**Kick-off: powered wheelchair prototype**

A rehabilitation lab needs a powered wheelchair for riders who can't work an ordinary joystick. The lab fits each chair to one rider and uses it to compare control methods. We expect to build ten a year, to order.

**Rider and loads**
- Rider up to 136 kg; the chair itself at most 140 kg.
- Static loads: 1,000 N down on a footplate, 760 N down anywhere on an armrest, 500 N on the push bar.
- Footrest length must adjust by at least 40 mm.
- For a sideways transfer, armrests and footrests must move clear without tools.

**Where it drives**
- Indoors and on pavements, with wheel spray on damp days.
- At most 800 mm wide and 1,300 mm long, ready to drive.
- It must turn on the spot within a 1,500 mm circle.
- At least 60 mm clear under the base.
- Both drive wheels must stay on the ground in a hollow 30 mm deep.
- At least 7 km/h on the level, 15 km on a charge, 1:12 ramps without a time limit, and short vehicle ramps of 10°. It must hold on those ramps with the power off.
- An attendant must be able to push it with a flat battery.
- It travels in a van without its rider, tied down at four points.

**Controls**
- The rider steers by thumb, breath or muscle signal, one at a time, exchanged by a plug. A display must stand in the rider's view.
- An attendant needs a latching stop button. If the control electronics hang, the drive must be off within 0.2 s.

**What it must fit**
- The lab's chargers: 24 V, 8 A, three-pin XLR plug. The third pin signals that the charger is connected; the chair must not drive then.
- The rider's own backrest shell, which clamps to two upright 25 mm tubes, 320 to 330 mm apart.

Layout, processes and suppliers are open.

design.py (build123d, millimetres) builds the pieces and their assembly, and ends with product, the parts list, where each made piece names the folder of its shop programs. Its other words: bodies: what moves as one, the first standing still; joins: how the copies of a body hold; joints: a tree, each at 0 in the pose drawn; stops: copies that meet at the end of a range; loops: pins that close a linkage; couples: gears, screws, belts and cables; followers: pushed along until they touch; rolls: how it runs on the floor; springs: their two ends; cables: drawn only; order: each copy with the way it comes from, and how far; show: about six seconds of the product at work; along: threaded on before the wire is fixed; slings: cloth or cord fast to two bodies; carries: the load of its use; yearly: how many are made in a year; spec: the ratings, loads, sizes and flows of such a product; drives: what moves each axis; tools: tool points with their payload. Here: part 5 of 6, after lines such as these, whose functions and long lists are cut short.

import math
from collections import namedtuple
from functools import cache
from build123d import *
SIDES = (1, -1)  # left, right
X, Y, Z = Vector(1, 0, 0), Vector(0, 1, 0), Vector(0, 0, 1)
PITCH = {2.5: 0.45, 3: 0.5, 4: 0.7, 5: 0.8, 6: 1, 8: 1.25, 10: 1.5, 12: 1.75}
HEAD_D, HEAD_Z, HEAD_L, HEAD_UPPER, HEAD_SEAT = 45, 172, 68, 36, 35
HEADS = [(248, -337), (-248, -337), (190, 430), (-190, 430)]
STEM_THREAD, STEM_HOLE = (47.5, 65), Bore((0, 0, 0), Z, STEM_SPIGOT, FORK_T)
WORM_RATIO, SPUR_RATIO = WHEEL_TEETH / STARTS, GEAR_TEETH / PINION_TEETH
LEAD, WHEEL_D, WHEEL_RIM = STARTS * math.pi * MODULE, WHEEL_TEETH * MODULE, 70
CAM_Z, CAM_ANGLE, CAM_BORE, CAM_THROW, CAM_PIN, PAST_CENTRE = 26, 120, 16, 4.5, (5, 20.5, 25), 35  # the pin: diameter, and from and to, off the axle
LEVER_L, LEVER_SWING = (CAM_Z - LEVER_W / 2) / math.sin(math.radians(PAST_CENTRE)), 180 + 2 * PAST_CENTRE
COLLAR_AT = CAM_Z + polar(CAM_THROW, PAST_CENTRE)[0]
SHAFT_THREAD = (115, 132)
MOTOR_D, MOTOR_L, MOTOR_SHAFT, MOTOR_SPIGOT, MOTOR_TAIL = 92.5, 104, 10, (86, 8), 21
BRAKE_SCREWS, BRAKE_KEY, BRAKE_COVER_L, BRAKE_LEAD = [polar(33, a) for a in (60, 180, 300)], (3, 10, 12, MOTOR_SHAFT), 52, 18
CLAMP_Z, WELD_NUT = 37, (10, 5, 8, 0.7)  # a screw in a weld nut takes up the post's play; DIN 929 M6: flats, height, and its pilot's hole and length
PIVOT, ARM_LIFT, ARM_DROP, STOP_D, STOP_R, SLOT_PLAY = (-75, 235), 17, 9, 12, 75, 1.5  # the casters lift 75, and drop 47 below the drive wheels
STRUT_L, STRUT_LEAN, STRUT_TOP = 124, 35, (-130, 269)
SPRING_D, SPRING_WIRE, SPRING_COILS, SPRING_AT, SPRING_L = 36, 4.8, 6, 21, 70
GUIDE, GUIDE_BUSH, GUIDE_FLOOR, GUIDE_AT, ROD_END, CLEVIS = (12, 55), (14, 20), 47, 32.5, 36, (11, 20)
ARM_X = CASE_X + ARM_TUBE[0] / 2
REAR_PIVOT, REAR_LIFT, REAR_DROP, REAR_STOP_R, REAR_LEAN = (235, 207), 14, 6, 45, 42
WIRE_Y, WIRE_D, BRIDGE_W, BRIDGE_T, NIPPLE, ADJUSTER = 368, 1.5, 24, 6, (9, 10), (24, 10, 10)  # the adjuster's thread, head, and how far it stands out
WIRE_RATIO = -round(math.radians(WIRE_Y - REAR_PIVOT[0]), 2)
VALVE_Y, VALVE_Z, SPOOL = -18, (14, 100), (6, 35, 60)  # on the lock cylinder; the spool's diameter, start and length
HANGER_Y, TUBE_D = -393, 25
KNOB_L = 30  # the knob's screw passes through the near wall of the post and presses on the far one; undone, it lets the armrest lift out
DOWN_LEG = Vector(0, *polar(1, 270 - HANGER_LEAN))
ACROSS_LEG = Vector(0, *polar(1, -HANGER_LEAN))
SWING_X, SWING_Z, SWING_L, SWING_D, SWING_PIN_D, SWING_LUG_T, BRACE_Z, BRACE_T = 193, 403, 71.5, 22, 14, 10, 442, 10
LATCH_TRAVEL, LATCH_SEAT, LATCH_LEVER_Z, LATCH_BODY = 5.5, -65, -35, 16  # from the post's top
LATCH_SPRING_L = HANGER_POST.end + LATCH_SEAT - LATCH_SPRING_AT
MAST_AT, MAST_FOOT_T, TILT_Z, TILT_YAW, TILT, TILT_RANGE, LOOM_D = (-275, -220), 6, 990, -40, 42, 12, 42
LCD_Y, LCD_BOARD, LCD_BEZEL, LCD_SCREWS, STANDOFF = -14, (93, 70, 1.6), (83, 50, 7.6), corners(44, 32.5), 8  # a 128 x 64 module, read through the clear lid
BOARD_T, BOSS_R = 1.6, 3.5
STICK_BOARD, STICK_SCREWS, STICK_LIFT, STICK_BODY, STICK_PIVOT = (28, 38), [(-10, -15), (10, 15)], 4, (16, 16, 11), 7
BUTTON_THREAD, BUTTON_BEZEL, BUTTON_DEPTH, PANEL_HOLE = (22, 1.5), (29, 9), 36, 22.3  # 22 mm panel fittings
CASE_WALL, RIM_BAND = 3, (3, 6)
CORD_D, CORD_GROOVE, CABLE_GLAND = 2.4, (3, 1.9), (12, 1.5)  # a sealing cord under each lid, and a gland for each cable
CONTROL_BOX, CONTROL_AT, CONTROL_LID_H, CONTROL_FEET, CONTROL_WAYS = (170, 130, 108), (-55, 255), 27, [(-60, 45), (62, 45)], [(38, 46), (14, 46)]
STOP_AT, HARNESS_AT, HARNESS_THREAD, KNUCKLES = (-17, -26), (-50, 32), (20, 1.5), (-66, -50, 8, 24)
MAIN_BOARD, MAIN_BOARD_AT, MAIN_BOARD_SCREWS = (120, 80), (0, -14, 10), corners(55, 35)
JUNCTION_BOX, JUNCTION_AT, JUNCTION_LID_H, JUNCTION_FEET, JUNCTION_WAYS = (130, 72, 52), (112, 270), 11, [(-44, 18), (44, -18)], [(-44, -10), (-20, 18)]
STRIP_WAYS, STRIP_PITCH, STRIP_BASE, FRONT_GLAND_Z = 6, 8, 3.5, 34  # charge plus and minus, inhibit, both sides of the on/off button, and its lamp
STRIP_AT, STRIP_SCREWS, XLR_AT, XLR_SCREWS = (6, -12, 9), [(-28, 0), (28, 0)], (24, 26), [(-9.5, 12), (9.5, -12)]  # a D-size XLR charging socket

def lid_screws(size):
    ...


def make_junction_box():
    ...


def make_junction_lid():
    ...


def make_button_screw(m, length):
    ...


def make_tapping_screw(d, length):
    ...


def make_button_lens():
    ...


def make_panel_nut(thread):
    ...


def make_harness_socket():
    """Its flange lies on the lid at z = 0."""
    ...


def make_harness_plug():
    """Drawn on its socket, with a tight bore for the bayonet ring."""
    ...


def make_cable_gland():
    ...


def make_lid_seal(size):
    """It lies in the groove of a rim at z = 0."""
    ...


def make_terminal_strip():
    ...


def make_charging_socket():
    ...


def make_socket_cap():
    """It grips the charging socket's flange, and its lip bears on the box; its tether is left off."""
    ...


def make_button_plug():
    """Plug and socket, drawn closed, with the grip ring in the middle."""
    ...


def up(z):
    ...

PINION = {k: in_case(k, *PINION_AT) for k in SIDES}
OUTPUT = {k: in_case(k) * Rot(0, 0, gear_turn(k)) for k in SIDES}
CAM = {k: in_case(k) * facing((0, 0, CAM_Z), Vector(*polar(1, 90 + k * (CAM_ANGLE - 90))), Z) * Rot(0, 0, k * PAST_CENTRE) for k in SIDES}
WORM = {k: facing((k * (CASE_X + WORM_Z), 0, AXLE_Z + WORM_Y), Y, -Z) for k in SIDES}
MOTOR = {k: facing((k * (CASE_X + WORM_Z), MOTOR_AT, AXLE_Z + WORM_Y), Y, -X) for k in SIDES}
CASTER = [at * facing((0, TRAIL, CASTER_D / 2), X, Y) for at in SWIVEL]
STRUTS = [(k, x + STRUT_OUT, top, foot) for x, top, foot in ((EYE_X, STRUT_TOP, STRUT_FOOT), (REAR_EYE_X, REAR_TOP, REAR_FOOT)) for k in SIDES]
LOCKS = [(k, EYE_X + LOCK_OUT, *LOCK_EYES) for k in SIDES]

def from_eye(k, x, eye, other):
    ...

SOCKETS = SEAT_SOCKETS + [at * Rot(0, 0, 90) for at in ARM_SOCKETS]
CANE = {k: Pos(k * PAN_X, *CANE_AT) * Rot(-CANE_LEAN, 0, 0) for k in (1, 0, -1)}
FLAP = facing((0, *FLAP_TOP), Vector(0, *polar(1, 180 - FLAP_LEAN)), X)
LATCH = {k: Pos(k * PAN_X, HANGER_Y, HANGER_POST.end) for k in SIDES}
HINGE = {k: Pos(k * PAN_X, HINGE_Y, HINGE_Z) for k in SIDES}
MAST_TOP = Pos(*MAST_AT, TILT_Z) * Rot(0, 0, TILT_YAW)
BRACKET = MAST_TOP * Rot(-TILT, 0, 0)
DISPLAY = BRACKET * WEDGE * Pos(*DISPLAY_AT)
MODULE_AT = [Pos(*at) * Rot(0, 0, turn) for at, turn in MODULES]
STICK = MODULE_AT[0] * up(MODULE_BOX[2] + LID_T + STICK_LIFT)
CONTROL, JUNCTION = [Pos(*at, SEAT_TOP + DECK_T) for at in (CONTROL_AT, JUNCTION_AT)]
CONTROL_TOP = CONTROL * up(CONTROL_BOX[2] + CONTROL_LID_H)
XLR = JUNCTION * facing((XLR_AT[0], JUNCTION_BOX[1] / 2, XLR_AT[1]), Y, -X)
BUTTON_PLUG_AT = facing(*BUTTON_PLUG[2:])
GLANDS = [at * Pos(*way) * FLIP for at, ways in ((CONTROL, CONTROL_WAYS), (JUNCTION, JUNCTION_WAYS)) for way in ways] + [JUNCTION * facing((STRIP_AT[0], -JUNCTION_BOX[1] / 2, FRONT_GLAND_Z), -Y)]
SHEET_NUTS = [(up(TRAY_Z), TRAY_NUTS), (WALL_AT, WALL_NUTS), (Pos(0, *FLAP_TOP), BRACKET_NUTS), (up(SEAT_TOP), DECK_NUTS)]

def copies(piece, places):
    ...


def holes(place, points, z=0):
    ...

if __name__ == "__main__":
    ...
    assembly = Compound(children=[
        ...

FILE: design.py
        CONTROL_TOP * Pos(*STOP_AT) * make_button_lens(),  # Stop button-1
        CONTROL_TOP * Pos(*STOP_AT, -CASE_WALL - 4) * make_panel_nut(BUTTON_THREAD[0]),  # Stop nut-1
        CONTROL_TOP * Pos(*HARNESS_AT) * make_harness_socket(),  # Harness socket-1
        CONTROL_TOP * Pos(*HARNESS_AT, -CASE_WALL - 4) * make_panel_nut(HARNESS_THREAD[0]),  # Harness nut-1
        JUNCTION * make_junction_box(),  # Junction box-1
        JUNCTION * up(JUNCTION_BOX[2]) * make_junction_lid(),  # Junction lid-1
        JUNCTION * Pos(*STRIP_AT) * make_terminal_strip(),  # Terminal strip-1
        XLR * make_charging_socket(),  # Charging socket-1
        XLR * make_socket_cap(),  # Socket cap-1
        BUTTON_PLUG_AT * make_button_plug(),  # Button plug-1
        CONTROL_TOP * Pos(*HARNESS_AT) * make_harness_plug(),  # Harness plug-1
        CONTROL * up(CONTROL_BOX[2]) * make_lid_seal(CONTROL_BOX),  # Control seal-1
        JUNCTION * up(JUNCTION_BOX[2]) * make_lid_seal(JUNCTION_BOX),  # Junction seal-1
        *copies(make_cable_gland(), GLANDS),  # Cable gland
        *copies(make_panel_nut(CABLE_GLAND[0]), [at * up(-CASE_WALL - 4) for at in GLANDS]),  # Cable gland nut
        *copies(make_button_screw(4, 8), holes(CONTROL, CONTROL_FEET, CASE_WALL) + holes(JUNCTION, JUNCTION_FEET, CASE_WALL)),  # Deck screw
        *copies(make_tapping_screw(2.9, 9.5), holes(CONTROL * Pos(*MAIN_BOARD_AT), MAIN_BOARD_SCREWS, BOARD_T)),  # Interface screw

        *copies(make_tapping_screw(2.9, 9.5), holes(JUNCTION * Pos(*STRIP_AT), STRIP_SCREWS, STRIP_BASE) + holes(XLR, XLR_SCREWS, 2.5)),  # Junction screw
        *copies(make_tapping_screw(2.9, 13), holes(CONTROL, lid_screws(CONTROL_BOX), CONTROL_BOX[2] + 5) + holes(JUNCTION, lid_screws(JUNCTION_BOX), JUNCTION_BOX[2] + 5)),  # Enclosure screw
    ])


# ================================================================ the product
def n(name, *numbers):
    return [f"{name}-{i}" for i in numbers or (1,)]


def every(name, count, group=1):
    """The group-th run of count copies."""
    return n(name, *range((group - 1) * count + 1, group * count + 1))


def point(place, x=0, y=0, z=0):
    return [round(v, 3) for v in (place * Pos(x, y, z)).position]


def way(place, direction=Z):
    return [round(v, 5) for v in (place * Pos(direction)).position - place.position]


def made(material, finish, *names, **more):
    return {name: {"folder": name.lower().replace(" ", "_").replace("-", "_"), "material": material, "finish": finish, **more} for name in names}


def standard(size, *names, **more):
    return {name: {"bought": size, **more} for name in names}


def unit(title, name, material, finish, grams, **more):
    return {name: {"bought": title, "material": material, "finish": finish, "grams": grams, **more}}


def thread(male, d, start, end, pitch=None):
    return {"male": male, "d": d, "pitch": pitch or PITCH[d], "from": list(start), "to": list(end)}


S235, S355, ALU, GEAR_STEEL, BLACK = "mild steel S235", "structural steel S355", "aluminium 6061-T6", "case-hardening steel 16MnCr5", "black paint"
MOTOR_NAME = "wheelchair drive motor, brushed 4-pole, 24 V 450 W, 3800 rpm, 1.13 N m"
BRAKE_NAME = "spring-applied brake 2 N m, 24 V, bore 10, 76 x 37, flange"
LOCK_NAME = "one-way locking gas spring, 300 N, oil-damped, 190 between eyes, stroke 40, locks 5 kN in compression, with a spring-returned cable valve of 50 travel"
THRUST_NAME = "double-row angular contact ball bearing 3201, 12 x 32 x 15.9"
BELT_NAME = "wheelchair lap belt, 38 mm webbing, adjustable to 1150, with push-button buckle, tongue and two steel end plates for M6"
CABLE_GLAND_NAME = "cable gland M12 x 1.5 with lock nut, IP68, cable 3 to 6.5"
STICK_NAME = "thumb joystick, two 10k potentiometers, spring-centred"
LCD_NAME = "character or graphic LCD module 12864, 128 x 64 dots, 93 x 70, 5 V"
SIGNAL_NAME = "latching on/off push button 22 mm, 5 A, lit by an amber LED of 24 V 0.5 W, chrome bezel"
STOP_NAME = "stop push button 22 mm, latching, red, normally closed, 5 A"
HARNESS_NAME = "panel socket M20, 8-pole, bayonet, IP67, with lock nut"
BARREL, BARREL_NUT = thread(True, BUTTON_THREAD[0], (0, 0, 0), (0, 0, -16), BUTTON_THREAD[1]), thread(False, BUTTON_THREAD[0], (0, 0, 0), (0, 0, 4), BUTTON_THREAD[1])
MOTOR_TAPS = [thread(False, 4, (x, y, MOTOR_L), (x, y, MOTOR_L - 11)) for x, y in BRAKE_SCREWS] + [thread(False, 3, (k * MOTOR_SPIGOT[0] / 2, 0, MOTOR_L - MOTOR_SPIGOT[1] / 2), (k * (MOTOR_SPIGOT[0] / 2 - 6), 0, MOTOR_L - MOTOR_SPIGOT[1] / 2)) for k in SIDES]

pieces = {
    **made(S235, BLACK, "Rear wall", "Battery door", "Flap bracket", "Deck", "Joystick shelf"),
    **made(S355, BLACK, "Battery tray", "Side rail", "Front rail", "Rear rail", "Socket", "Pivot post", "Spring lug", "Rear lug", "Tie-down loop", "Left carrier", "Right carrier", "Left arm tube", "Right arm tube", "Rear beam", "Trailing arm", "Fork"),
    **made(S355, BLACK, "Battery stop", "Cable bridge", "Cane top", "Cane spigot", "Leg collar"),
    **made(S355, BLACK, "Seat rail", "Seat bar", "Seat post", "Pan rail", "Cane plate", "Cane", "Arm post", "Left arm bar", "Right arm bar", "Handle", "Hanger post", "Swing lug", "Hanger", "Brace", "Leg tube", "Hinge block", "Mast foot", "Mast"),
    **made(S355, BLACK, "Pivot stud", "Stop pin", "Long boss", "Short boss", "Pivot tube", "Rear sleeve", "Head tube", "Caster stem", "Swing sleeve"),
    **made("steel DC01", BLACK, "Fork dome"),
    **made(S235, "zinc steel", "Left pad strip", "Right pad strip"),
    **made("steel C45", "blackened steel", "Strut body", "Strut rod", "Rear pin", "Wheel hub", "Hub washer", "Clutch cam", "Swing pin"),
    **made("stainless steel 303", "stainless steel", "Bearing spacer", "Axle spacer", "Stem spacer", "Tilt sleeve", "Latch pin"),
    **made("spring steel", "#e6b912 paint", "Front spring", "Rear spring"),
    **made("stainless steel 304", "stainless steel", "Latch spring"),
    **made(GEAR_STEEL, "bright steel", "Worm", "Pinion shaft", "Output gear", "Seal sleeve"),
    **made("alloy steel 42CrMo4", "bright steel", "Output shaft", "Clutch collar"),
    **made("phosphor bronze", "bronze", "Eye bush"),
    **made(ALU, BLACK, "Left gear case", "Right gear case", "Left gear cover", "Right gear cover", "Motor adapter", "Push bar"),
    **made(ALU, "aluminium", "Rim"),
    **made("aluminium 5052-H32", "aluminium", "Rim ring"),
    **made("aluminium 5052-H32", BLACK, "Seat pan"),
    **made("acetal (POM)", "black plastic", "Caster hub", "Latch bush", "Hanger plug"),
    **made("ABS", "black plastic", "Top cover", "Front flap", "Left side panel", "Right side panel", "Plain lid", "Breath lid"),
    **made("ABS", "#a9abb0 plastic", "Bracket cover", "Lamp bezel"),
    **made("PA12", "black plastic", "Brake cover", "Release lever", "Cane grip", "Module box", "Joystick lid", "Signal housing"),
    **made("PA12", "#26282a plastic", "Left footplate", "Right footplate"),
    **made("PA12", "#a9abb0 plastic", "Tilt bracket", "Lamp body"),
    **made("PA12", "#e2dbcf plastic", "Control box", "Control lid", "Junction box", "Junction lid"),
    **made("resin", "#3f63c8 clear", "Display box"),
    **made("acrylic", "#3f63c8 clear", "Display lid"),
    **made("acrylic", "#e8908c clear", "Lamp lens"),
    **made("foam", "#1f2220 foam", "Left arm pad", "Right arm pad", "Bar pad", "Cushion"),
    **made("fabric", "#303533 fabric", "Cushion cover"),
    **made("FR4", "green", "Interface board", "Display board", "Module board", "Muscle board"),
    **made("FR4", "white", "Lamp board"),
    **made("FR4", "red", "Stick board"),
    **standard("ISO7380 M2.5x4", "LCD screw"),
    **standard("ISO7380 M2.5x6", "Standoff screw"),
    **standard("ISO7380 M3x8", "Brake cover screw"),
    **standard("ISO7380 M4x6", "Door screw", finish="blackened steel"),
    **standard("ISO7380 M4x8", "Module screw", "Deck screw"),
    **standard("ISO7380 M4x10", "Lever screw"),
    **standard("ISO7380 M4x16", "Top cover screw", "Pan screw"),
    **standard("ISO7380 M4x25", "Panel screw"),
    **standard("ISO7380 M4x8", "Flap screw", finish="blackened steel"),
    **standard("ISO7380 M5x16", "Ring screw"),
    **standard("ISO7380 M5x30", "Pad screw"),
    **standard("ISO7380 M6x12", "Rear pin screw", finish="blackened steel"),
    **standard("ISO7380 M6x35", "Bar screw", "Leg bolt", finish="blackened steel"),
    **standard("ISO7380 M6x40", "Socket bolt", "Cane bolt", finish="blackened steel"),
    **standard("ISO7380 M6x45", "Belt screw", finish="blackened steel"),
    **standard("ISO7380 M8x12", "Plug screw", finish="blackened steel"),
    **standard("ISO7380 M8x20", "Wheel screw"),
    **standard("ISO7380 M8x80", "Hinge bolt", finish="blackened steel"),
    **standard("ISO7380 M10x20", "Pivot screw", finish="blackened steel"),
    **standard("ISO4762 M4x16", "Adapter screw"),
    **standard("ISO4762 M4x20", "Cover screw"),
    **standard("ISO4762 M4x45", "Brake screw"),
    **standard("ISO4762 M5x110", "Tie bolt"),
    **standard("ISO4762 M6x45", "Tilt screw"),
    **standard("ISO4762 M8x80", "Axle bolt"),
    **standard("ISO10642 M8x20", "Case screw"),
    **standard("CLINCH M4", "Clinch nut"),
    **standard("ISO4026 M5x16", "Cam screw"),
    **standard("ISO4026 M6x10", "Post screw"),
    **standard("ISO4035 M6", "Adjuster nut"),
    **standard("ORING 12.5x2", "Cam ring"),
    **standard("ISO7040 M6", "Socket nut", "Cane nut", "Belt nut", "Leg nut", "Tilt nut", finish="blackened steel"),
    **standard("ISO7040 M8", "Axle nut", "Hinge nut"),
    **standard("ISO7040 M12", "Stem nut", "Hub nut"),
    **standard("ISO7089 M12", "Stem washer"),
    **standard("ISO2338 4x12", "Dowel"),
    **standard("TAPPING 2.2x6.5", "Display board screw", "Module board screw", "Stick screw", "Lamp board screw"),
    **standard("TAPPING 2.2x9.5", "Display lid screw", "Module lid screw"),
    **standard("TAPPING 2.9x6.5", "Tie screw"),
    **standard("TAPPING 2.9x9.5", "Interface screw", "Bracket screw", "Lens screw", "Signal screw", "Junction screw", "Loop screw"),
    **standard("TAPPING 2.9x13", "Shelf screw", "Enclosure screw"),
    **{f"{ring} ring {size}": {"bought": f"BEARING {size}"} for size in (608, 6001, 6003, 6204) for ring in ("Inner", "Outer")},
    **unit(THRUST_NAME, "Inner ring 3201", "steel", "bright steel", 16),
    **unit(THRUST_NAME, "Outer ring 3201", "steel", "bright steel", 42),
    **unit("drawn cup needle bearing HK1012, 10 x 14 x 12", "Needle bearing", "steel", "bright steel", 4.8),
    **unit("external circlip DIN 471, 12 x 1", "Worm circlip", "spring steel", "blackened steel", 0.5, flexible=True),
    **unit("slotted spring pin ISO 8752 5 x 24, heavy duty", "Cane pin", "spring steel", "blackened steel", 2.3),
    **unit("screw-fixed cable tie mount 8 x 8, nylon", "Tie mount", "PA6", "white plastic", 0.3),
    **unit("blind rubber grommet for a 9 mm hole, 2.5 mm panel", "Side plug", "rubber", "white rubber", 0.7, flexible=True),
    **unit("throated worm wheel, bronze CuSn12, module 2, 32 teeth, for a two-start right-hand worm 2 x 22.4 to DIN 3976, bore 16 with keyway", "Worm wheel", "phosphor bronze", "bronze", 460),
    **unit("wrapped plain bush 12 x 14 x 20, PTFE-lined", "Guide bush", "bronze", "bronze", 6),
    **unit("shoulder screw 12 x 55, M10, ISO 7379, 12.9, ground", "Guide screw", "alloy steel 12.9", "blackened steel", 72, threads=[thread(True, 10, (0, 0, -3.7), (0, 0, -16))]),
    **unit("Bowden cable adjuster M6 x 24, for 5 mm sheath", "Cable adjuster", "brass", "nickel", 9, threads=[thread(True, 6, (0, 0, 0), (0, 0, -ADJUSTER[0]))]),
    **unit("screw-on nipple 9 x 10 for 1.5 mm wire", "Cable nipple", "brass", "nickel", 5),
        **unit("hexagon weld nut DIN 929 M6, unplated", "Weld nut", S235, BLACK, 2.5, threads=[thread(False, 6, (0, 0, -WELD_NUT[3]), (0, 0, WELD_NUT[1]))]),
    **unit("star knob screw 25, M6 x 30, DIN 6336", "Armrest knob", "steel", "black plastic", 12, threads=[thread(True, 6, (0, 0, 0), (0, 0, -KNOB_L))]),
    **unit("knurled thumb screw DIN 653, M6 x 12", "Swing screw", "steel", "blackened steel", 20, threads=[thread(True, 6, (0, 0, 0), (0, 0, -12))]),
    **unit("large or penny washer ISO7093 M10, 30 x 2.5, zinc steel", "Pivot washer", S235, "zinc steel", 12),
    **unit("large or penny washer ISO7093 M6, 18 x 1.6, zinc steel", "Rear pin washer", S235, "zinc steel", 2.8),
    **unit("disc spring DIN 2093 A, 12.5 x 6.2 x 0.7, 660 N", "Disc spring", "spring steel 51CrV4", "phosphated, dark grey", 0.51),  # drawn flat at its pressed height
    **unit("shim ring 16 x 22 x 1, steel, DIN 988", "Wheel shim", "steel", "bright steel", 1.4),
    **unit("blind rivet nut M4, countersunk head, sheet 0.5-3, steel", "Rivet nut", "zinc steel", "zinc steel", 1.1, threads=[thread(False, 4, (0, 0, -5.5), (0, 0, -10))]),
    **{name: entry for name, length, grams in (("Eye screw", 40, 23), ("Lock screw", 30, 19), ("Latch lever", 25, 17))
       for entry in unit(f"shoulder screw 8 x {length}, M6, ISO 7379, 12.9", name, "alloy steel 12.9", "blackened steel", grams, threads=[thread(True, 6, (0, 0, -2.6), (0, 0, -11))]).values()},
    **unit("flanged plain bush 25 x 28 x 21.5, flange 35, plastic", "Pivot bush", "filled pa6 with solid lubricant", "dark grey plastic", 4.65),
    **unit("flanged plain bush 12 x 14 x 15, flange 20, plastic", "Rear bush", "filled pa6 with solid lubricant", "dark grey plastic", 1.12),
    **unit("rotary shaft seal 25 x 40 x 7, type A, nbr", "Output seal", "rubber", "black rubber", 11.8),
    **unit("rotary shaft seal 12 x 22 x 7, type A, nbr", "Input seal", "rubber", "black rubber", 4.1),
    **unit("parallel key DIN6885 A 6 x 6 x 25, steel C45", "Output key", "steel C45", "bright steel", 6.7),
    **unit("parallel key DIN6885 A 5 x 5 x 20, steel C45", "Worm wheel key", "steel C45", "bright steel", 3.7),
    **unit("parallel key DIN6885 A 3 x 3 x 10, steel C45", "Brake key", "steel C45", "bright steel", 0.7),
    **unit("ribbed end insert for flat tube 50 x 25 x 2", "Rail plug", "polyethylene", "black plastic", 8),
    **unit("ribbed end insert for flat tube 40 x 25 x 2", "Pan rail plug", "polyethylene", "black plastic", 6),
    **unit("ribbed end insert for round tube 22 x 2", "Bar plug", "polyethylene", "black plastic", 2.5),
    **unit("ribbed end insert for round tube 22 x 2", "Post plug", "polyethylene", "black plastic", 2.5),
    **unit("ribbed end insert for round tube 38 x 4", "Arm plug", "polyethylene", "black plastic", 6),
    **unit("ribbed end insert for round tube 45 x 5", "Head cap", "polyethylene", "black plastic", 9),
    **unit("ribbed end insert for square tube 25 x 25 x 2", "Front rail plug", "polyethylene", "black plastic", 4),
    **unit("rubber grommet for a 30 mm hole, 30 x 24, 8 mm panel", "Lug grommet", "rubber", "black rubber", 6, flexible=True),
    **unit("split strain relief grommet for a 7 mm hole, cord 3 to 4, 2.5 mm panel", "Cord grip", "rubber", "black rubber", 0.5, flexible=True),
    **unit("push-in rubber grommet for a 7 mm hole, bore 3, 3 mm panel", "Lid grommet", "rubber", "black rubber", 0.5, flexible=True),
    **unit("blind rubber grommet for a 7 mm hole, 2.5 mm panel", "Port plug", "rubber", "black rubber", 0.5, flexible=True),
    **unit("silicone sealing cord 2.4, joined to a ring of 590", "Control seal", "silicone", "grey rubber", 3.2),
    **unit("silicone sealing cord 2.4, joined to a ring of 390", "Junction seal", "silicone", "grey rubber", 2.1),
    **unit(CABLE_GLAND_NAME, "Cable gland", "PA6", "black plastic", 3.5, threads=[thread(True, CABLE_GLAND[0], (0, 0, 0), (0, 0, -8), CABLE_GLAND[1])]),
    **unit(CABLE_GLAND_NAME, "Cable gland nut", "PA6", "black plastic", 0.6, threads=[thread(False, CABLE_GLAND[0], (0, 0, 0), (0, 0, 4), CABLE_GLAND[1])]),
    **unit("ribbed cable grommet for round tube 25 x 2, bore 12.5", "Mast grommet", "polyethylene", "black plastic", 2.5),
    **unit("rubber grommet for a 30 mm hole, 30 x 24, 2 mm panel", "Grommet", "rubber", "black rubber", 4.2, flexible=True),
    **unit("hexagon standoff M2.5 x 8, female-female, 5 across flats, brass", "Standoff", "brass", "brass", 1.2, threads=[thread(False, 2.5, (0, 0, z), (0, 0, STANDOFF / 2)) for z in (0, STANDOFF)]),
    **unit("foam-filled wheelchair tyre 3.00-8, 14 x 3 inch, grey", "Drive tyre", "rubber", "#6b685f rubber", 2500),
    **unit("solid caster tyre 6 x 2 inch, grey", "Caster tyre", "rubber", "#7d766a rubber", 420),
    **unit("solid caster tyre 6 x 2 inch, ribbed, grey", "Rear caster tyre", "rubber", "#7d766a rubber", 420),
    **unit(MOTOR_NAME, "Motor stator", "steel", BLACK, 2000, threads=MOTOR_TAPS),
    **unit(MOTOR_NAME, "Motor armature", "steel", "copper", 1300),
    **unit("flexible shaft coupling, rubber in a steel sleeve, 10 mm D-bore, 8 N m", "Coupling", "steel", "blackened steel", 35),
    **unit(BRAKE_NAME, "Brake body", S235, "zinc steel", 638),
    **unit(BRAKE_NAME, "Brake plate", S235, "nitrided grey steel", 126),
    **unit(BRAKE_NAME, "Brake rotor", "steel hub, aluminium disc with linings", "black linings", 53),
    **unit(LOCK_NAME, "Lock cylinder", "steel", BLACK, 220),
    **unit(LOCK_NAME, "Lock rod", "steel", "blackened steel", 90),
    **unit(LOCK_NAME, "Lock spool", "steel", "bright steel", 13),
    **unit("sealed gel battery 12 V 50 Ah, group 22NF", "Battery", "ABS", "dark grey plastic", 17000),
    **unit("covered in-line holder with a MIDI fuse 100 A, 32 V", "Link fuse", "PA6", "black plastic", 45),
    **unit("sealed in-line holder with a fuse 10 A, 32 V", "Charge fuse", "PA6", "black plastic", 10),
    **unit("battery strap, 25 mm webbing with cam buckle", "Battery strap", "fabric", "black fabric", 60),
    **unit("wheelchair power module 24 V, two motor drivers of 90 A peak, two brake outputs", "Power module", "aluminium", BLACK, 900),
    **unit("thermal circuit breaker and isolator switch 80 A, 48 V DC, covered studs", "Circuit breaker", "PBT-GF30", "black plastic", 110),
    **unit("foam grip sleeve 33 mm, for 19 mm tube", "Handle foam", "foam", "#222422 foam", 15),
    **unit("wheelchair armrest pouch with hook-and-loop back", "Pouch", "fabric", "#1c1e1d fabric", 120),
    **unit(BELT_NAME, "Lap belt", "fabric", "black fabric", 25),
    **unit(BELT_NAME, "Lap belt end", "fabric", "black fabric", 35),
    **unit(BELT_NAME, "Belt plate", "steel", "blackened steel", 18),
    **unit(BELT_NAME, "Belt tongue", "steel", "blackened steel", 20),
    **unit(BELT_NAME, "Belt buckle", "steel", "black plastic", 90),
    **unit("heel loop, 45 mm webbing, short", "Left heel loop", "fabric", "black fabric", 25),
    **unit("heel loop, 45 mm webbing, long", "Right heel loop", "fabric", "black fabric", 30),
    **unit("corrugated rubber gaiter 42 mm with a cuff for 25 mm tube, cut to length", "Mast gaiter", "rubber", "black rubber", 40),
    **unit(LCD_NAME, "LCD board", "glass-filled epoxy board", "green", 21),
    **unit(LCD_NAME, "LCD screen", "glass", "#b9b4a4 glass", 45),
    **unit("USB type A socket, right angle, for a board", "USB socket", "brass", "nickel", 2),
    **unit("USB type A plug, moulded on its lead", "USB plug", "PVC", "black plastic", 8),
    **unit(STICK_NAME, "Stick body", "PA6", "#2f6f6c plastic", 8),
    **unit(STICK_NAME, "Stick knob", "ABS", "#2b302e plastic", 3),
    **unit("breath pressure sensor, 5 V, 2 kPa each way, 4 mm barb", "Pressure sensor", "ABS", "black plastic", 3),
    **unit(SIGNAL_NAME, "Signal lamp", "zinc", "chrome", 30, threads=[BARREL]),
    **unit(SIGNAL_NAME, "Signal lens", "PC", "#d9960a plastic", 3),
    **unit(SIGNAL_NAME, "Signal nut", "PA6", "black plastic", 2, threads=[BARREL_NUT]),
    **unit(STOP_NAME, "Stop switch", "zinc", "chrome", 35, threads=[BARREL]),
    **unit(STOP_NAME, "Stop button", "PC", "#8e1c20 plastic", 3),
    **unit(STOP_NAME, "Stop nut", "PA6", "black plastic", 2, threads=[BARREL_NUT]),
    **unit(HARNESS_NAME, "Harness socket", "PA6", "#2347b5 plastic", 14, threads=[thread(True, HARNESS_THREAD[0], (0, 0, 0), (0, 0, -10), HARNESS_THREAD[1])]),
    **unit(HARNESS_NAME, "Harness nut", "PA6", "#2347b5 plastic", 2, threads=[thread(False, HARNESS_THREAD[0], (0, 0, 0), (0, 0, 4), HARNESS_THREAD[1])]),
    **unit("barrier terminal strip, 6 ways, 20 A", "Terminal strip", "PA6", "black plastic", 26),
    **unit("charging socket, XLR 3-pin, D-size flange, 24 V 8 A", "Charging socket", "zinc", "nickel", 28),
    **unit("push-on rubber sealing cap for a D-size socket, with tether", "Socket cap", "rubber", "black rubber", 5.7),
    **unit("in-line plug and socket, 4-pole, bayonet, IP67, for a 3 mm lead", "Button plug", "PA6", "black plastic", 15),
    **unit("cable plug, 8-pole, bayonet, IP67, with a fitting for 12 mm corrugated conduit", "Harness plug", "PA6", "black plastic", 15),
    **unit("self-adhesive aluminium label 90 x 18 x 0.5, printed NO BRAKES IN FREEWHEEL - LEVEL GROUND ONLY", "Lever label", "aluminium", "#e6b912 paint", 2.2),
}
pieces["Caster stem"]["threads"] = [thread(True, 12, (0, 0, STEM_THREAD[0]), (0, 0, STEM_THREAD[1]))]
pieces["Output shaft"]["threads"] = [thread(True, 12, (0, 0, SHAFT_THREAD[0]), (0, 0, SHAFT_THREAD[1]))]

bodies, joins, joints, stops, loops, couples, followers, springs, drives = {"frame": n("Battery tray")}, [], [], [], [], [], [], [], []
ARMS = ["left arm", "right arm", "rear arm", "rear arm"]  # what carries each caster and each strut
CORNERS = ["front left", "front right", "rear left", "rear right"]


def join(how, first, *others):
    joins.extend([first, other, how] for other in others)


def joint(name, kind, on, at, axis, members, **more):
    bodies[name] = members
    joints.append({"name": name, "type": kind, "on": on, "moves": name, "at": list(at), "axis": list(axis), **more})


def put(names, direction, travel=80, **more):
    return {"put": [names] if isinstance(names, str) else names, "from": list(direction), "travel": travel, **more}


def group(name, first, *later):
    return {"group": name, "steps": [{"put": [first] if isinstance(first, str) else first}, *later]}


def bearing(size, i):
    return [f"Inner ring {size}-{i}", f"Outer ring {size}-{i}"]


def seat_bearing(size, i, shaft=None, housing=None):
    """Only the ring that turns against the load is pressed."""
    join("press", bearing(size, i)[not shaft], shaft or housing)


def caster(i):
    """Joints and assembly of caster i; returns the steps that build it and those that fit it."""
    name, axis = CORNERS[i - 1], Vector(way(CASTER[i - 1]))
    fork, hub, stem, head, pair = f"Fork-{i}", f"Caster hub-{i}", f"Caster stem-{i}", f"Head tube-{i}", (2 * i - 1, 2 * i)
    tyre = (every("Caster tyre", 2) + every("Rear caster tyre", 2))[i - 1]
    domes, spacers, upright_pair = n("Fork dome", *pair), n("Axle spacer", *pair), [j + len(SIDES) for j in pair]
    joint(f"{name} swivel", "hinge", ARMS[i - 1], (*HEADS[i - 1], HEAD_Z), Z, [fork, stem, *domes, *spacers, *n("Inner ring 6003", *upright_pair), *n("Inner ring 608", *pair), *[f"{p}-{i}" for p in ("Stem spacer", "Stem washer", "Stem nut", "Bearing spacer", "Axle bolt", "Axle nut")]])
    joint(f"{name} wheel", "hinge", f"{name} swivel", point(CASTER[i - 1]), axis, [hub, tyre, *n("Outer ring 608", *pair)])
    bodies[ARMS[i - 1]] += [head, *n("Outer ring 6003", *upright_pair)]
    join("weld", fork, stem, *domes)
    join("press", hub, tyre)
    for j, upright_j in zip(pair, upright_pair):
        seat_bearing(6003, upright_j, housing=head)
        seat_bearing(608, j, housing=hub)
    build = [
        group(f"{name} wheel", hub, put(tyre, axis), put(bearing(608, pair[1]), -axis), put(f"Bearing spacer-{i}", axis), put(bearing(608, pair[0]), axis)),
        group(f"{name} caster", fork, put(stem, Z), put(domes[0], axis), put(domes[1], -axis), put(f"@{name} wheel", -Z, 180), put(spacers, -Z, 120), put(f"Axle bolt-{i}", -axis, 120), put(f"Axle nut-{i}", axis)),
    ]
    return build, [put(bearing(6003, upright_pair[0]), -Z, 30), put(f"@{name} caster", -Z, 120), put(f"Stem spacer-{i}", Z), put(bearing(6003, upright_pair[1]), Z), put(f"Stem washer-{i}", Z), put(f"Stem nut-{i}", Z)]


def drive_side(k):
    """The front arm of one side, with its gearmotor, caster and drive wheel; returns the steps that build it and those that fit it."""
    i, side, out = (1, "Left", X) if k > 0 else (2, "Right", -X)
    s = side.lower()
    arm, carrier, tube, case, cover = f"{s} arm", f"{side} carrier-1", f"{side} arm tube-1", f"{side} gear case-1", f"{side} gear cover-1"
    one = {name: f"{name}-{i}" for name in pieces}
    bosses, bushes, dowels, hub_key, small, grip = n("Short boss", i, i + 2), every("Pivot bush", 2, i), every("Dowel", 2, i), one["Output key"], (2 * i - 1, 2 * i), f"Cord grip-{i + 4}"
    screws = {name: every(name, count, i) for name, count in (("Cover screw", 6), ("Case screw", 4), ("Adapter screw", 4), ("Tie bolt", 2), ("Brake screw", 3), ("Brake cover screw", 2), ("Ring screw", 5), ("Wheel screw", 5))}
    fixed = [one[p] for p in ("Pivot tube", "Head cap", "Output seal", "Input seal", "Needle bearing", "Cam screw", "Outer ring 3201", "Outer ring 6003", "Outer ring 6204", "Motor adapter", "Motor stator", "Brake body", "Brake plate", "Brake cover", "Arm plug")]
    joint(arm, "hinge", "frame", (k * ARM_X, *PIVOT), -X, [carrier, tube, case, cover, grip, *bosses, *bushes, *dowels, *fixed, *n("Outer ring 6001", *small), *[c for name in list(screws)[:6] for c in screws[name]]], range=[-ARM_DROP, ARM_LIFT], holds_by="load")
    stops.extend({"joint": arm, "at": at, "between": [carrier, one["Stop pin"]]} for at in (-ARM_DROP, ARM_LIFT))
    turning = [one[p] for p in ("Output shaft", "Output gear", "Seal sleeve", "Inner ring 6003", "Inner ring 6204", "Wheel hub", "Hub washer", "Hub nut", "Rim", "Rim ring", "Drive tyre")]
    joint(f"{s} wheel", "hinge", arm, point(OUTPUT[k]), X, [*turning, hub_key, *screws["Ring screw"], *screws["Wheel screw"]])
    joint(f"{s} pinion", "hinge", arm, point(PINION[k]), X, [one["Pinion shaft"], one["Worm wheel"], one["Worm wheel key"], one["Wheel shim"], *n("Inner ring 6001", *small)])
    joint(f"{s} motor", "hinge", arm, point(MOTOR[k]), Y, [one[p] for p in ("Worm", "Worm circlip", "Coupling", "Motor armature", "Brake key", "Brake rotor", "Inner ring 3201")])
    # With the collar drawn back the wheel and its shaft turn freely in the output gear; the gear is listed with them as it drives
    joint(f"{s} release", "hinge", arm, point(CAM[k]), way(CAM[k], -k * Z), [one[p] for p in ("Clutch cam", "Cam ring", "Release lever", "Lever screw")], range=[0, LEVER_SWING], holds_by=[one["Cam ring"], case])
    joint(f"{s} clutch", "slide", f"{s} wheel", point(OUTPUT[k], z=COLLAR_AT), -out, [one["Clutch collar"]], range=[COLLAR_AT - CAM_Z - CAM_THROW, COLLAR_AT - CAM_Z + CAM_THROW])
    followers.append({"joint": f"{s} clutch", "between": [one["Clutch collar"], one["Clutch cam"]], "pushed": True})
    stops.extend({"joint": f"{s} release", "at": at, "between": [one["Release lever"], carrier]} for at in (0, LEVER_SWING))
    couples.append({"follows": f"{s} pinion", "drive": f"{s} wheel", "ratio": -SPUR_RATIO, "between": [one["Pinion shaft"], one["Output gear"]]})
    couples.append({"follows": f"{s} motor", "drive": f"{s} pinion", "ratio": WORM_RATIO, "between": [one["Worm"], one["Worm wheel"]]})
    drives.append({"joint": f"{s} wheel", "by": [one["Motor stator"], one["Motor armature"]], "rated": 25, "peak": 115, "speed": 712, "brake": True})  # 1.13 N m x 32 x 70%; 5.1 N m at 90 A
    join("weld", carrier, tube, one["Pivot tube"], *bosses)  # the pivot tube on the outer face only
    join("weld", tube, one["Head tube"])
    join("press", one["Pivot tube"], *bushes)
    join("press", one["Head tube"], one["Head cap"])
    join("press", tube, one["Arm plug"])
    join("press", case, *dowels, one["Needle bearing"])
    join("snap", one["Worm"], one["Worm circlip"])
    join("snap", one["Brake cover"], grip)
    join("press", one["Worm wheel"], one["Pinion shaft"])
    join("press", cover, one["Output seal"])
    join("press", one["Motor adapter"], one["Input seal"])
    for size, j, shaft in ((3201, i, "Worm"), (6001, small[0], "Pinion shaft"), (6001, small[1], "Pinion shaft"), (6003, i, "Output shaft"), (6204, i, "Output shaft")):
        seat_bearing(size, j, one[shaft])
    caster_build, caster_fit = caster(i)
    build = [
        group(f"{s} pinion", one["Pinion shaft"], put(one["Worm wheel key"], way(PINION[k], X), 30), put(one["Worm wheel"], -out), put(one["Wheel shim"], -out), put(bearing(6001, small[0]), -out), put(bearing(6001, small[1]), out)),
        group(f"{s} output", one["Output shaft"], put(one["Clutch collar"], -out), put(one["Output gear"], out, 130), put(bearing(6003, i), -out), put(bearing(6204, i), out, 100)),
        group(f"{s} worm", one["Worm"], put(bearing(3201, i), Y), put(one["Worm circlip"], Y)),
        group(f"{s} cam", one["Clutch cam"], put(one["Cam ring"], way(CAM[k]), 130)),
        group(f"{s} cover", cover, put(one["Output seal"], -out)),
        group(f"{s} adapter", one["Motor adapter"], put(one["Input seal"], -Y)),
        group(f"{s} gearmotor", case, put(one["Needle bearing"], Y, 110), put(f"@{s} pinion", out), put(f"@{s} output", out), put(f"@{s} cam", way(CAM[k]), 50), put(one["Cam screw"], -out, 30),
              put(f"@{s} worm", Y, 110, lead=LEAD, at=point(WORM[k])), put(dowels, out), put(f"@{s} cover", out, 100), put(screws["Cover screw"], out), put(one["Seal sleeve"], out),
              put(f"@{s} adapter", Y), put(screws["Adapter screw"], Y), put(one["Coupling"], Y), put([one["Motor stator"], one["Motor armature"]], Y), put(screws["Tie bolt"], Y, 140), put(one["Brake key"], -Z, 70),
              put([one["Brake body"], one["Brake plate"], one["Brake rotor"]], Y), put(screws["Brake screw"], Y), put(one["Brake cover"], Y), put(screws["Brake cover screw"][0], -X, 20), put(screws["Brake cover screw"][1], X, 20),
              put(grip, Y, 20), put(one["Release lever"], way(CAM[k]), 20), put(one["Lever screw"], way(CAM[k]), 20)),
        *caster_build,
        group(arm, carrier, put(one["Pivot tube"], out), put(bosses, out), put(tube, out), put(one["Head tube"], -Y), put(one["Arm plug"], Y, 30), put(bushes[0], out), put(bushes[1], -out), put(f"@{s} gearmotor", out, 130), put(screws["Case screw"], -out), *caster_fit, put(one["Head cap"], Z)),
        group(f"{s} wheel", one["Rim"], put(one["Drive tyre"], -out, 100), put(one["Rim ring"], -out), put(screws["Ring screw"], -out)),
    ]
    fit = [put(f"@{arm}", out, 200), put(one["Pivot washer"], out), put(one["Pivot screw"], out)]
    wheel = [put(hub_key, way(OUTPUT[k], X), 30), put(one["Wheel hub"], out), put(one["Hub washer"], out), put(one["Hub nut"], out), put(f"@{s} wheel", out, 100), put(screws["Wheel screw"], out)]
    return build, fit, wheel


def strut(i):
    """Struts 1 to 4 and the lock cylinders 5 and 6: a hinge at the frame, a slide, and a pin at the arm."""
    k, x, top, foot = (STRUTS + LOCKS)[i - 1]
    at, arm, sprung, j = from_eye(k, x, top, foot), ARMS[(i - 1) % 4], i <= len(STRUTS), (i - 1) % 4 + 1
    name, along = f"{CORNERS[j - 1]} {'strut' if sprung else 'lock'}", Vector(way(at))
    tube, rod = (f"Strut body-{j}", f"Strut rod-{j}") if sprung else (f"Lock cylinder-{j}", f"Lock rod-{j}")
    screws, eyes, bush, guide = every("Eye screw" if sprung else "Lock screw", 2, j), every("Eye bush", 2, j), f"Guide bush-{j}", f"Guide screw-{j}"
    joint(name, "hinge", "frame", point(at), X, [tube] + [bush, eyes[0]] * sprung)
    joint(f"{name} rod", "slide", name, point(at), along, [rod] + [guide, eyes[1]] * sprung, range=[-22, GUIDE_FLOOR + GUIDE[1] + GUIDE_AT - STRUT_L if sprung else 16])
    loops.append({"between": [f"{name} rod", arm], "at": point(from_eye(k, x, foot, top)), "axis": list(X)})
    bodies[arm].append(screws[1])
    if not sprung:
        spool, nipple, adjuster, nut = [f"{p}-{j}" for p in ("Lock spool", "Cable nipple", "Cable adjuster", "Adjuster nut")]
        joint(f"{name} valve", "slide", name, point(at, y=VALVE_Y), -along, [spool], range=[-35, 15])  # shut from 10.5 on; the oil that it shuts in is not drawn, so the rod is a free slide
        couples.append({"follows": f"{name} valve", "drive": "rear arm", "ratio": WIRE_RATIO, "cable": True})
        bodies["rear arm"].append(nipple)
        return [put([tube, rod, spool], k * X), put(screws, k * X, 50), group(f"{name} adjuster", adjuster, put(nut, -Z, 30)), put(f"@{name} adjuster", Z, 30), put(nipple, -Z, 20)]
    spring = (every("Front spring", 2) + every("Rear spring", 2))[i - 1]
    springs.append({"copy": spring, "from": [name, point(at, z=SPRING_AT)], "to": [f"{name} rod", point(at, z=SPRING_AT + SPRING_L)]})
    join("press", tube, bush, eyes[0])
    join("press", rod, eyes[1])
    return [group(name, tube, put(bush, along), put(spring, along), put(rod, along), put(guide, -along, 130), put(eyes, k * X, 30)), put(f"@{name}", k * X, 60), put(screws, k * X, 60)]


def footrest(k):
    i, side = (1, "Left") if k > 0 else (2, "Right")
    s, plate, loop, one = side.lower(), f"{side} footplate-1", f"{side} heel loop-1", {name: f"{name}-{i}" for name in pieces}
    hanger, bolts, nuts, bushes = f"{s} hanger", every("Leg bolt", 2, i), every("Leg nut", 2, i), every("Latch bush", 2, i)
    joint(hanger, "hinge", "frame", (k * SWING_X, HANGER_Y, SWING_Z), k * Z, [*[one[p] for p in ("Hanger", "Hanger plug", "Plug screw", "Brace", "Swing sleeve", "Leg tube", "Leg collar", "Hinge block")], *bolts, *nuts], range=[0, 90], after={f"{s} latch": LATCH_TRAVEL}, holds_by=[one["Latch pin"], one["Hanger"]])
    joint(f"{s} latch", "slide", "frame", point(LATCH[k]), -Z, [one["Latch pin"], one["Latch lever"]], range=[0, LATCH_TRAVEL])
    springs.append({"copy": one["Latch spring"], "from": ["frame", point(LATCH[k], z=LATCH_SEAT - LATCH_SPRING_L)], "to": [f"{s} latch", point(LATCH[k], z=LATCH_SEAT)]})
    stops.extend({"joint": f"{s} latch", "at": at, "between": pair} for at, pair in ((0, [one["Latch pin"], bushes[0]]), (LATCH_TRAVEL, [one["Latch lever"], one["Hanger post"]])))
    joint(f"{s} footplate", "hinge", hanger, point(HINGE[k]), k * Y, [plate, loop, one["Loop screw"], one["Hinge bolt"], one["Hinge nut"]], range=[0, 90], holds_by=[plate, one["Hinge block"]])
    stops.extend({"joint": name, "at": at, "between": pair} for name, at, pair in ((hanger, 0, [one["Brace"], one["Hanger post"]]), (hanger, 90, [one["Brace"], one["Pan rail"]]), (f"{s} footplate", 0, [plate, one["Leg tube"]]), (f"{s} footplate", 90, [plate, one["Hanger"]])))
    join("weld", one["Brace"], one["Hanger"], one["Swing sleeve"])
    join("weld", one["Leg tube"], one["Hinge block"], one["Leg collar"])
    join("press", one["Hanger post"], *bushes)
    join("tie", loop, one["Leg collar"])  # a sewn loop that lies round the tube without a knot
    return [
        group(f"{s} leg", one["Leg tube"], put(one["Hinge block"], -Z), put(one["Leg collar"], -DOWN_LEG, 200), {"put": [plate], "path": [[7 * k, 0, 0], [0, 0, -80]]}, put(one["Hinge bolt"], -Y, 120), put(one["Hinge nut"], Y, 20)),
        group(hanger, one["Brace"], put(one["Swing sleeve"], Z), put(one["Hanger"], (-0.6 * k, -0.8, 0)), put(one["Hanger plug"], Y), put(one["Plug screw"], Z, 30), put(f"@{s} leg", DOWN_LEG), put(bolts, -ACROSS_LEG), put(nuts, ACROSS_LEG, 20), {"put": [loop], "in_place": "tied"}, put(one["Loop screw"], -k * X, 20)),
        put(bushes[0], Z, 30), {"put": [f"@{hanger}"], "path": [[0, -60, 0], [60 * k, -60, 0]]}, put(one["Swing pin"], Z, 110), put(one["Swing screw"], -Z, 30),
        put(one["Latch pin"], -Z, 130), put(one["Latch spring"], -Z, 60), put(bushes[1], -Z, 30), {"put": [one["Latch lever"]], "path": [[0, -20, 0], [-80 * k, 0, 0]]},
    ]


def armrest(k):
    i, side = (1, "Left") if k > 0 else (2, "Right")
    bar, strip, pad, panel, posts, name = *[f"{side} {p}-1" for p in ("arm bar", "pad strip", "arm pad", "side panel")], every("Arm post", 2, i), f"{side.lower()} armrest"
    plugs, mast = every("Bar plug", 2, i), [put("Mast foot-1", -Z), put("Mast-1", Z), put("Joystick shelf-1", Z, 200)] * (k < 0)
    join("weld", bar, *posts)
    join("weld", posts[0], f"Handle-{i}")
    join("press", f"Handle-{i}", f"Handle foam-{i}")
    join("press", bar, *plugs)
    join("glue", pad, strip)
    extras = [group("signal lamp", "Signal housing-1", put(n("Signal lamp") + n("Signal lens"), -Y), put("Signal nut-1", Y)), put("@signal lamp", -X), put(every("Signal screw", 2), X), put("Pouch-1", X)] * (k > 0)
    return [
        group(f"{name} pad", pad, put(strip, -Z)),
        *extras[:1],
        group(name, bar, put(posts, -Z), put(f"Handle-{i}", -Y), *mast, {"put": [f"Handle foam-{i}"], "along": f"Handle-{i}"}, put(plugs[0], -Y), put(plugs[1], Y), {"put": [f"@{name} pad"], "path": [[0, 0, 20], [-100 * k, 0, 0]]}, put(every("Pad screw", 2, i), -Z, 40), put(panel, -k * X), put(every("Panel screw", 4, i), -k * X), *extras[1:]),
        put(f"@{name}", Z, 80), put(f"Armrest knob-{2 * i - 1}", Y, 40), put(f"Armrest knob-{2 * i}", -Y, 40),
    ]


def module(i, lid, *on_lid):
    at, bare, port = MODULE_AT[i - 1], (every("Module board", 2) + n("Muscle board"))[i - 1], (every("Port plug", 2) + n("Cord grip", 4))[i - 1]
    join("solder", bare, f"USB socket-{i}")
    join("snap", f"Module box-{i}", port)
    slide_in = {"put": [f"@module board {i}"], "path": [[4.5 * v for v in way(at, Y)], [0, 0, 40]]}
    return [group(f"module board {i}", bare, put(f"USB socket-{i}", Z, 20))], [slide_in, put(every("Module board screw", 2, i), Z, 40), put(port, way(at, Y), 20), put(lid, Z, 30), put(every("Module lid screw", 4, i), Z, 30), *on_lid]


def each_side(name, *first, travel=80):
    """Steps that put left copies on from the left, and the right ones that follow them from the right."""
    return [put(n(name, *[j + shift for j in first or (1,)]), k * X, travel) for shift, k in enumerate(SIDES)]


# Welds are MIG fillets. Machine screws without a lock nut go in with medium thread locker.
for i in range(1, len(SOCKETS) + 1):
    join("weld", f"Socket-{i}", f"Weld nut-{i}")
join("weld", "Battery tray-1", "Rear wall-1", "Battery stop-1", *every("Side rail", 2), *every("Pivot post", 2))
join("weld", "Rear rail-1", "Rear wall-1", *every("Rear lug", 2))
for i in (1, 2):
    join("weld", f"Side rail-{i}", "Front rail-1", "Rear rail-1", *n("Socket", i, i + 2), *[f"{p}-{i}" for p in ("Pivot post", "Stop pin", "Spring lug", "Tie-down loop")], f"Long boss-{i + 2}")
    join("weld", f"Pivot post-{i}", f"Pivot stud-{i}", f"Spring lug-{i}")
    join("weld", f"Spring lug-{i}", f"Long boss-{i}")
    join("weld", f"Rear lug-{i}", f"Short boss-{i + 4}", "Rear wall-1", "Cable bridge-1")
    join("weld", f"Trailing arm-{i}", "Rear beam-1", f"Rear sleeve-{i}", f"Long boss-{i + 4}")
    join("weld", "Rear beam-1", f"Head tube-{i + 2}")
    join("press", f"Rear sleeve-{i}", f"Rear bush-{i}")
    join("weld", f"Seat bar-{i}", *every("Seat rail", 2), *every("Pan rail", 2), *every("Seat post", 2, i))
    join("weld", f"Seat rail-{i}", *every("Socket", 2, i + 2), "Deck-1")
    join("weld", f"Pan rail-{i}", f"Hanger post-{i}", *every("Cane plate", 2, i))
    join("weld", f"Hanger post-{i}", *n("Swing lug", i, i + 2))
    join("weld", f"Cane top-{i}", f"Cane spigot-{i}")  # a plug weld, ground flush
    join("press", f"Cane pin-{i}", f"Cane-{i}", f"Cane spigot-{i}")
    join("crimp", f"Side rail-{i}", *every("Rivet nut", 2, i))
    join("crimp", f"Pan rail-{i}", *every("Rivet nut", 10)[3 * i + 1:3 * i + 4])
    join("press", "Front rail-1", f"Front rail plug-{i}")
    join("snap", f"Rear lug-{i}", f"Lug grommet-{i}")
    join("snap", "Display box-1", f"Cord grip-{i}")
    join("press", f"Seat rail-{i}", *every("Rail plug", 2, i))
    join("glue", f"Seat rail-{i}", f"Lever label-{i}")
    join("press", f"Pan rail-{i}", f"Pan rail plug-{i}")
    for j in (i, i + 2):
        join("press", f"Seat post-{j}", f"Post plug-{j}")
    join("tie", f"Battery strap-{i}", f"Battery-{i}")
    join("rests", f"Battery-{i}", "Battery tray-1")
    join("rests", f"Module box-{i + 1}", "Cushion cover-1")
join("weld", "Seat bar-1", "Flap bracket-1")
join("weld", "Seat bar-2", "Deck-1")
join("weld", "Mast foot-1", "Right arm bar-1", "Mast-1")
join("weld", "Mast-1", "Joystick shelf-1")
join("press", "Mast-1", "Mast gaiter-1", "Mast grommet-1")
join("glue", "Push bar-1", "Bar pad-1")
clinch_nuts = iter(every("Clinch nut", sum(len(bores) for _, bores in SHEET_NUTS)))
tray_nuts, wall_nuts, flap_nuts, deck_nuts = [[next(clinch_nuts) for _ in bores] for _, bores in SHEET_NUTS]
for sheet, nuts in (("Battery tray-1", tray_nuts), ("Rear wall-1", wall_nuts), ("Flap bracket-1", flap_nuts), ("Deck-1", deck_nuts)):
    join("press", sheet, *nuts)
join("press", "USB socket-1", "USB plug-1")  # the socket's spring fingers hold it, and it pulls out by hand
join("snap", "Lamp body-1", "Cord grip-3")
join("snap", "Display box-1", "Side plug-1")
join("rests", "Link fuse-1", "Battery-1")  # its two stiff leads keep it there
join("snap", "Rear wall-1", "Grommet-1")
join("glue", "Cushion-1", "Cushion cover-1")
join("rests", "Cushion-1", "Seat pan-1")  # on hook-and-loop tape, which is not drawn
join("glue", "Pouch-1", "Left side panel-1")  # only the hook tape is stuck on; the pouch pulls off it
join("glue", "Lamp bezel-1", "Lamp lens-1")
join("glue", "Breath lid-1", "Pressure sensor-1")
join("solder", "Stick board-1", "Stick body-1")
join("snap", "Joystick lid-1", "Lid grommet-1")
join("press", "Charging socket-1", "Socket cap-1")  # it pulls off by hand
join("press", "Harness socket-1", "Harness plug-1")  # a bayonet ring holds it, and it comes off by hand

rear_members = [*every("Trailing arm", 2), *every("Rear sleeve", 2), *every("Rear bush", 2), *n("Long boss", 5, 6), "Rear beam-1", "Rear pin-2", *n("Rear pin washer", 3, 4), *n("Rear pin screw", 3, 4)]

joint("rear arm", "hinge", "frame", (0, *REAR_PIVOT), X, rear_members, range=[-REAR_DROP, REAR_LIFT], holds_by="load")
stops += [{"joint": "rear arm", "at": at, "between": ["Rear pin-2", "Rear lug-1"]} for at in (-REAR_DROP, REAR_LIFT)]
display_members = [f"{p}-1" for p in ("Tilt bracket", "Tilt sleeve", "Disc spring", "Tilt screw", "Tilt nut", "Bracket cover", "Display box", "Display board", "Display lid", "LCD board", "LCD screen", "Side plug", "Tie mount", "Tie screw")]
display_members += every("Bracket screw", 5) + every("Cord grip", 2) + [c for p in ("Display board screw", "Display lid screw", "Standoff", "Standoff screw", "LCD screw") for c in every(p, 4)]
joint("display", "hinge", "frame", point(MAST_TOP), way(MAST_TOP, X), display_members, range=[-TILT_RANGE, TILT_RANGE], holds_by=["Tilt bracket-1", "Mast-1"])
stops += [{"joint": "display", "at": at, "between": ["Tilt bracket-1", "Mast-1"]} for at in (-TILT_RANGE, TILT_RANGE)]
joint("stick", "ball", "frame", point(STICK, z=BOARD_T + STICK_PIVOT), Z, n("Stick knob"), range=[-20, 20], holds_by="hand")  # a gimbal that springs back to the middle and does not turn about its own axis

(left_build, left_fit, left_wheel), (right_build, right_fit, right_wheel) = drive_side(1), drive_side(-1)
(rear_left_build, rear_left_fit), (rear_right_build, rear_right_fit) = caster(3), caster(4)
bracket_out, display_up = way(BRACKET, X), way(DISPLAY)
modules = [module(1, "Joystick lid-1", put("Lid grommet-1", Z, 20), put("@stick", Z, 30), put(every("Stick screw", 2), Z, 40), put("USB plug-1", -Y, 30)), module(2, "@breath lid"), module(3, "@plain lid")]
order = [
    # base frame
    {"put": ["Battery tray-1"]}, put("Battery stop-1", Z, 240), put(tray_nuts[:2], -X, 20), put(tray_nuts[2:], X, 20), group("rear wall", "Rear wall-1", put(wall_nuts, -Y, 20)), put("@rear wall", Y),
    *each_side("Side rail"), put("Rear rail-1", Y), put("Front rail-1", Z), put(n("Socket", 1, 2), -Y), put(n("Socket", 3, 4), Y), *each_side("Weld nut", 1, 3, travel=10),
    *[step for name in ("Pivot post", "Pivot stud", "Stop pin", "Spring lug", "Tie-down loop") for step in each_side(name, travel=110)], *each_side("Long boss", 1, 3), put(every("Rear lug", 2), Y, 150), put("Cable bridge-1", Z), *each_side("Short boss", 5, travel=50),
    # supply
    put(every("Rivet nut", 4), Z, 20), *each_side("Front rail plug", travel=20), *each_side("Lug grommet", travel=20), put("Grommet-1", Y, 30), put("Power module-1", Y, 150), put("Circuit breaker-1", Y, 150), put(every("Module screw", 6), Y, 150), put("Charge fuse-1", Y, 150),
    put("Battery-2", -Y, 310), put("Battery-1", -Y, 200), {"put": every("Battery strap", 2), "in_place": "tied"}, put("Link fuse-1", Z, 60), put("Battery door-1", -Y, 100), put(every("Door screw", 2), X), put(every("Door screw", 2, 2), -X),
    # arms, struts and wheels
    *rear_left_build, *rear_right_build,
    group("rear arm", "Rear beam-1", put("Head tube-3", X), put("Head tube-4", -X), put(every("Trailing arm", 2), -Y), put(every("Rear sleeve", 2), -Y), *each_side("Long boss", 5), *each_side("Rear bush"), *rear_left_fit, *rear_right_fit),
    put("@rear arm", Y, 150), put(every("Rear pin", 2), X, 200), *each_side("Rear pin washer", 1, 3), *each_side("Rear pin screw", 1, 3), *strut(3), *strut(4),
    *left_build, *left_fit, *right_build, *right_fit, *strut(1), *strut(2), *strut(5), *strut(6), *left_wheel, *right_wheel, put("Top cover-1", Z), put(every("Top cover screw", 4), Z),
    # seat
    group("flap bracket", "Flap bracket-1", put(flap_nuts, -Vector(way(FLAP)), 10)), group("deck", "Deck-1", put(deck_nuts, -Z, 20)),
    group("seat frame", every("Seat bar", 2), *each_side("Seat rail"), put(every("Seat post", 4), -Z), put(every("Pan rail", 2), Z), put(n("Socket", 5, 6, 7, 8), Z), put(n("Weld nut", 5, 7), Y, 10), put(n("Weld nut", 6, 8), -Y, 10), put(every("Hanger post", 2), -Y), *each_side("Swing lug", 1, 3),
          put(every("Cane plate", 4), Z, 130), put("@flap bracket", -Z), put("@deck", Z), put(every("Rivet nut", 10)[4:], Z, 20), put(n("Rail plug", 1, 3), -Y), put(n("Rail plug", 2, 4), Y), {"put": every("Pan rail plug", 2), "path": [[0, 12.5, 0], [0, 0, 80]]}, put(every("Post plug", 4), -Z), put("Front flap-1", way(FLAP), 20), put(every("Flap screw", 2), way(FLAP), 20)),
    put("@seat frame", Z, 350), *each_side("Socket bolt", 1, 3), put(n("Socket nut", 1, 3), -X, 20), put(n("Socket nut", 2, 4), X, 20), *each_side("Post screw", 1, 3, travel=20), *each_side("Lever label", travel=20), put("Seat pan-1", Z), put(every("Pan screw", 6), Z),
    *[group(name, f"Cane top-{i}", put(f"Cane spigot-{i}", -Vector(way(CANE[0]))), put(f"Cane-{i}", -Vector(way(CANE[0]))), put(f"Cane pin-{i}", X, 30), put(f"Cane grip-{i}", way(CANE[0], Y), 120)) for i, name in ((1, "left cane"), (2, "right cane"))],
    group("back", "Push bar-1", put("Bar pad-1", X, 280), put("@left cane", X), put("@right cane", -X), *each_side("Bar screw")),
    put("@back", way(CANE[0]), 120), put(["Lap belt-1", "Belt plate-1", "Belt tongue-1"], Y, 160), put(["Lap belt end-1", "Belt plate-2", "Belt buckle-1"], Z, 260), *each_side("Belt screw"), *each_side("Cane bolt"), put("Belt nut-1", -X, 12), put("Belt nut-2", X, 12), put("Cane nut-1", -X, 20), put("Cane nut-2", X, 20),
    *armrest(1), *armrest(-1), *footrest(1), *footrest(-1),
    # controls
    group("control lid", "Control lid-1", put(n("Stop switch") + n("Stop button"), Z), put("Stop nut-1", -Z), put("Harness socket-1", Z), put("Harness nut-1", -Z)),
    group("control box", "Control box-1", put(n("Cable gland", 1, 2), -Z, 20), put(n("Cable gland nut", 1, 2), Z, 120), put("Control seal-1", Z, 10)),
    group("junction box", "Junction box-1", put(n("Cable gland", 3, 4), -Z, 20), put(n("Cable gland nut", 3, 4), Z, 60), put("Cable gland-5", -Y, 20), put("Cable gland nut-5", Y, 12), put("Junction seal-1", Z, 10)),
    put("@control box", Z, 150), put("@junction box", Z, 150), put(every("Deck screw", 4), Z, 130), put(n("Interface board") + n("Terminal strip"), Z, 120), put(every("Interface screw", 4) + every("Junction screw", 2), Z, 120),
    put("Charging socket-1", Y), put(every("Junction screw", 2, 2), Y), put("@control lid", Z), put("Junction lid-1", Z), put(every("Enclosure screw", 8), Z),
    put("Socket cap-1", Y, 30), put("Button plug-1", Y, 40), put("Harness plug-1", Z, 40),
    put("Mast gaiter-1", Z, 190), put("Mast grommet-1", -Z, 30),
    group("lamp", "Lamp body-1", put("Cord grip-3", Y, 20), put("Lamp board-1", -Y), put(every("Lamp board screw", 2), -Y), put("Lamp bezel-1", -Y), put("Lamp lens-1", -Y), put(every("Lens screw", 2), -Y)),
    group("stick", "Stick board-1", put(n("Stick body") + n("Stick knob"), Z)), group("breath lid", "Breath lid-1", put("Pressure sensor-1", -Z)), group("plain lid", "Plain lid-1", put("Tie mount-2", -Z), put("Tie screw-2", Z)), *[step for build, _ in modules for step in build],
    put("@lamp", -Y), put("Module box-1", -Y, 100), put(every("Shelf screw", 2), Z, 40), *modules[0][1],
    group("display lid", "Display lid-1", put(every("Standoff", 4), -Vector(display_up)), put(every("Standoff screw", 4), display_up), put(n("LCD board") + n("LCD screen"), -Vector(display_up)), put(every("LCD screw", 4), -Vector(display_up))),
    put("Tilt bracket-1", Z), put("Tilt nut-1", bracket_out), put("Tilt sleeve-1", -Vector(bracket_out)), put("Disc spring-1", -Vector(bracket_out)), put("Tilt screw-1", -Vector(bracket_out)), put("Bracket cover-1", bracket_out), put(every("Bracket screw", 3), bracket_out),
    group("display box", "Display box-1", put(every("Cord grip", 2), way(DISPLAY, Y), 20), put("Side plug-1", way(DISPLAY, X), 20), put("Tie mount-1", display_up), put("Tie screw-1", way(DISPLAY, -Y), 20)),
    put("@display box", display_up), put(n("Bracket screw", 4, 5), display_up), put("Display board-1", display_up), put(every("Display board screw", 4), display_up), put("@display lid", display_up), put(every("Display lid screw", 4), display_up),
    group("cushion", "Cushion-1", put("Cushion cover-1", Z, 100)), {"put": ["@cushion"], "path": [[0, 0, 3], [0, -20, 0], [0, 0, 400]]},
    group("breath module", "Module box-2", *modules[1][1]), group("muscle module", "Module box-3", *modules[2][1]), put("@breath module", Z), put("@muscle module", Z),
]


def cable(d, finish, *points, body="frame"):
    """Points along a cable's way: a place, or (place, direction), or (place, direction, body)."""
    rows = [p if isinstance(p[0], (list, tuple, Vector)) else (p,) for p in points]
    at, through = [Vector(row[0]) for row in rows], []
    for i, row in enumerate(rows):
        heading = Vector(row[1]) if len(row) > 1 else sum(((b - a).normalized() for a, b in zip(at[max(i - 1, 0):i + 1], at[max(i - 1, 0) + 1:i + 2])), Vector())
        through.append([row[2] if len(row) > 2 else body, [round(v, 2) for v in at[i]], [round(v, 3) for v in heading.normalized()]])
    return {"d": d, "finish": finish, "through": through}


def on(place, at, direction, body="frame"):
    return point(place, *at), way(place, Vector(direction)), body
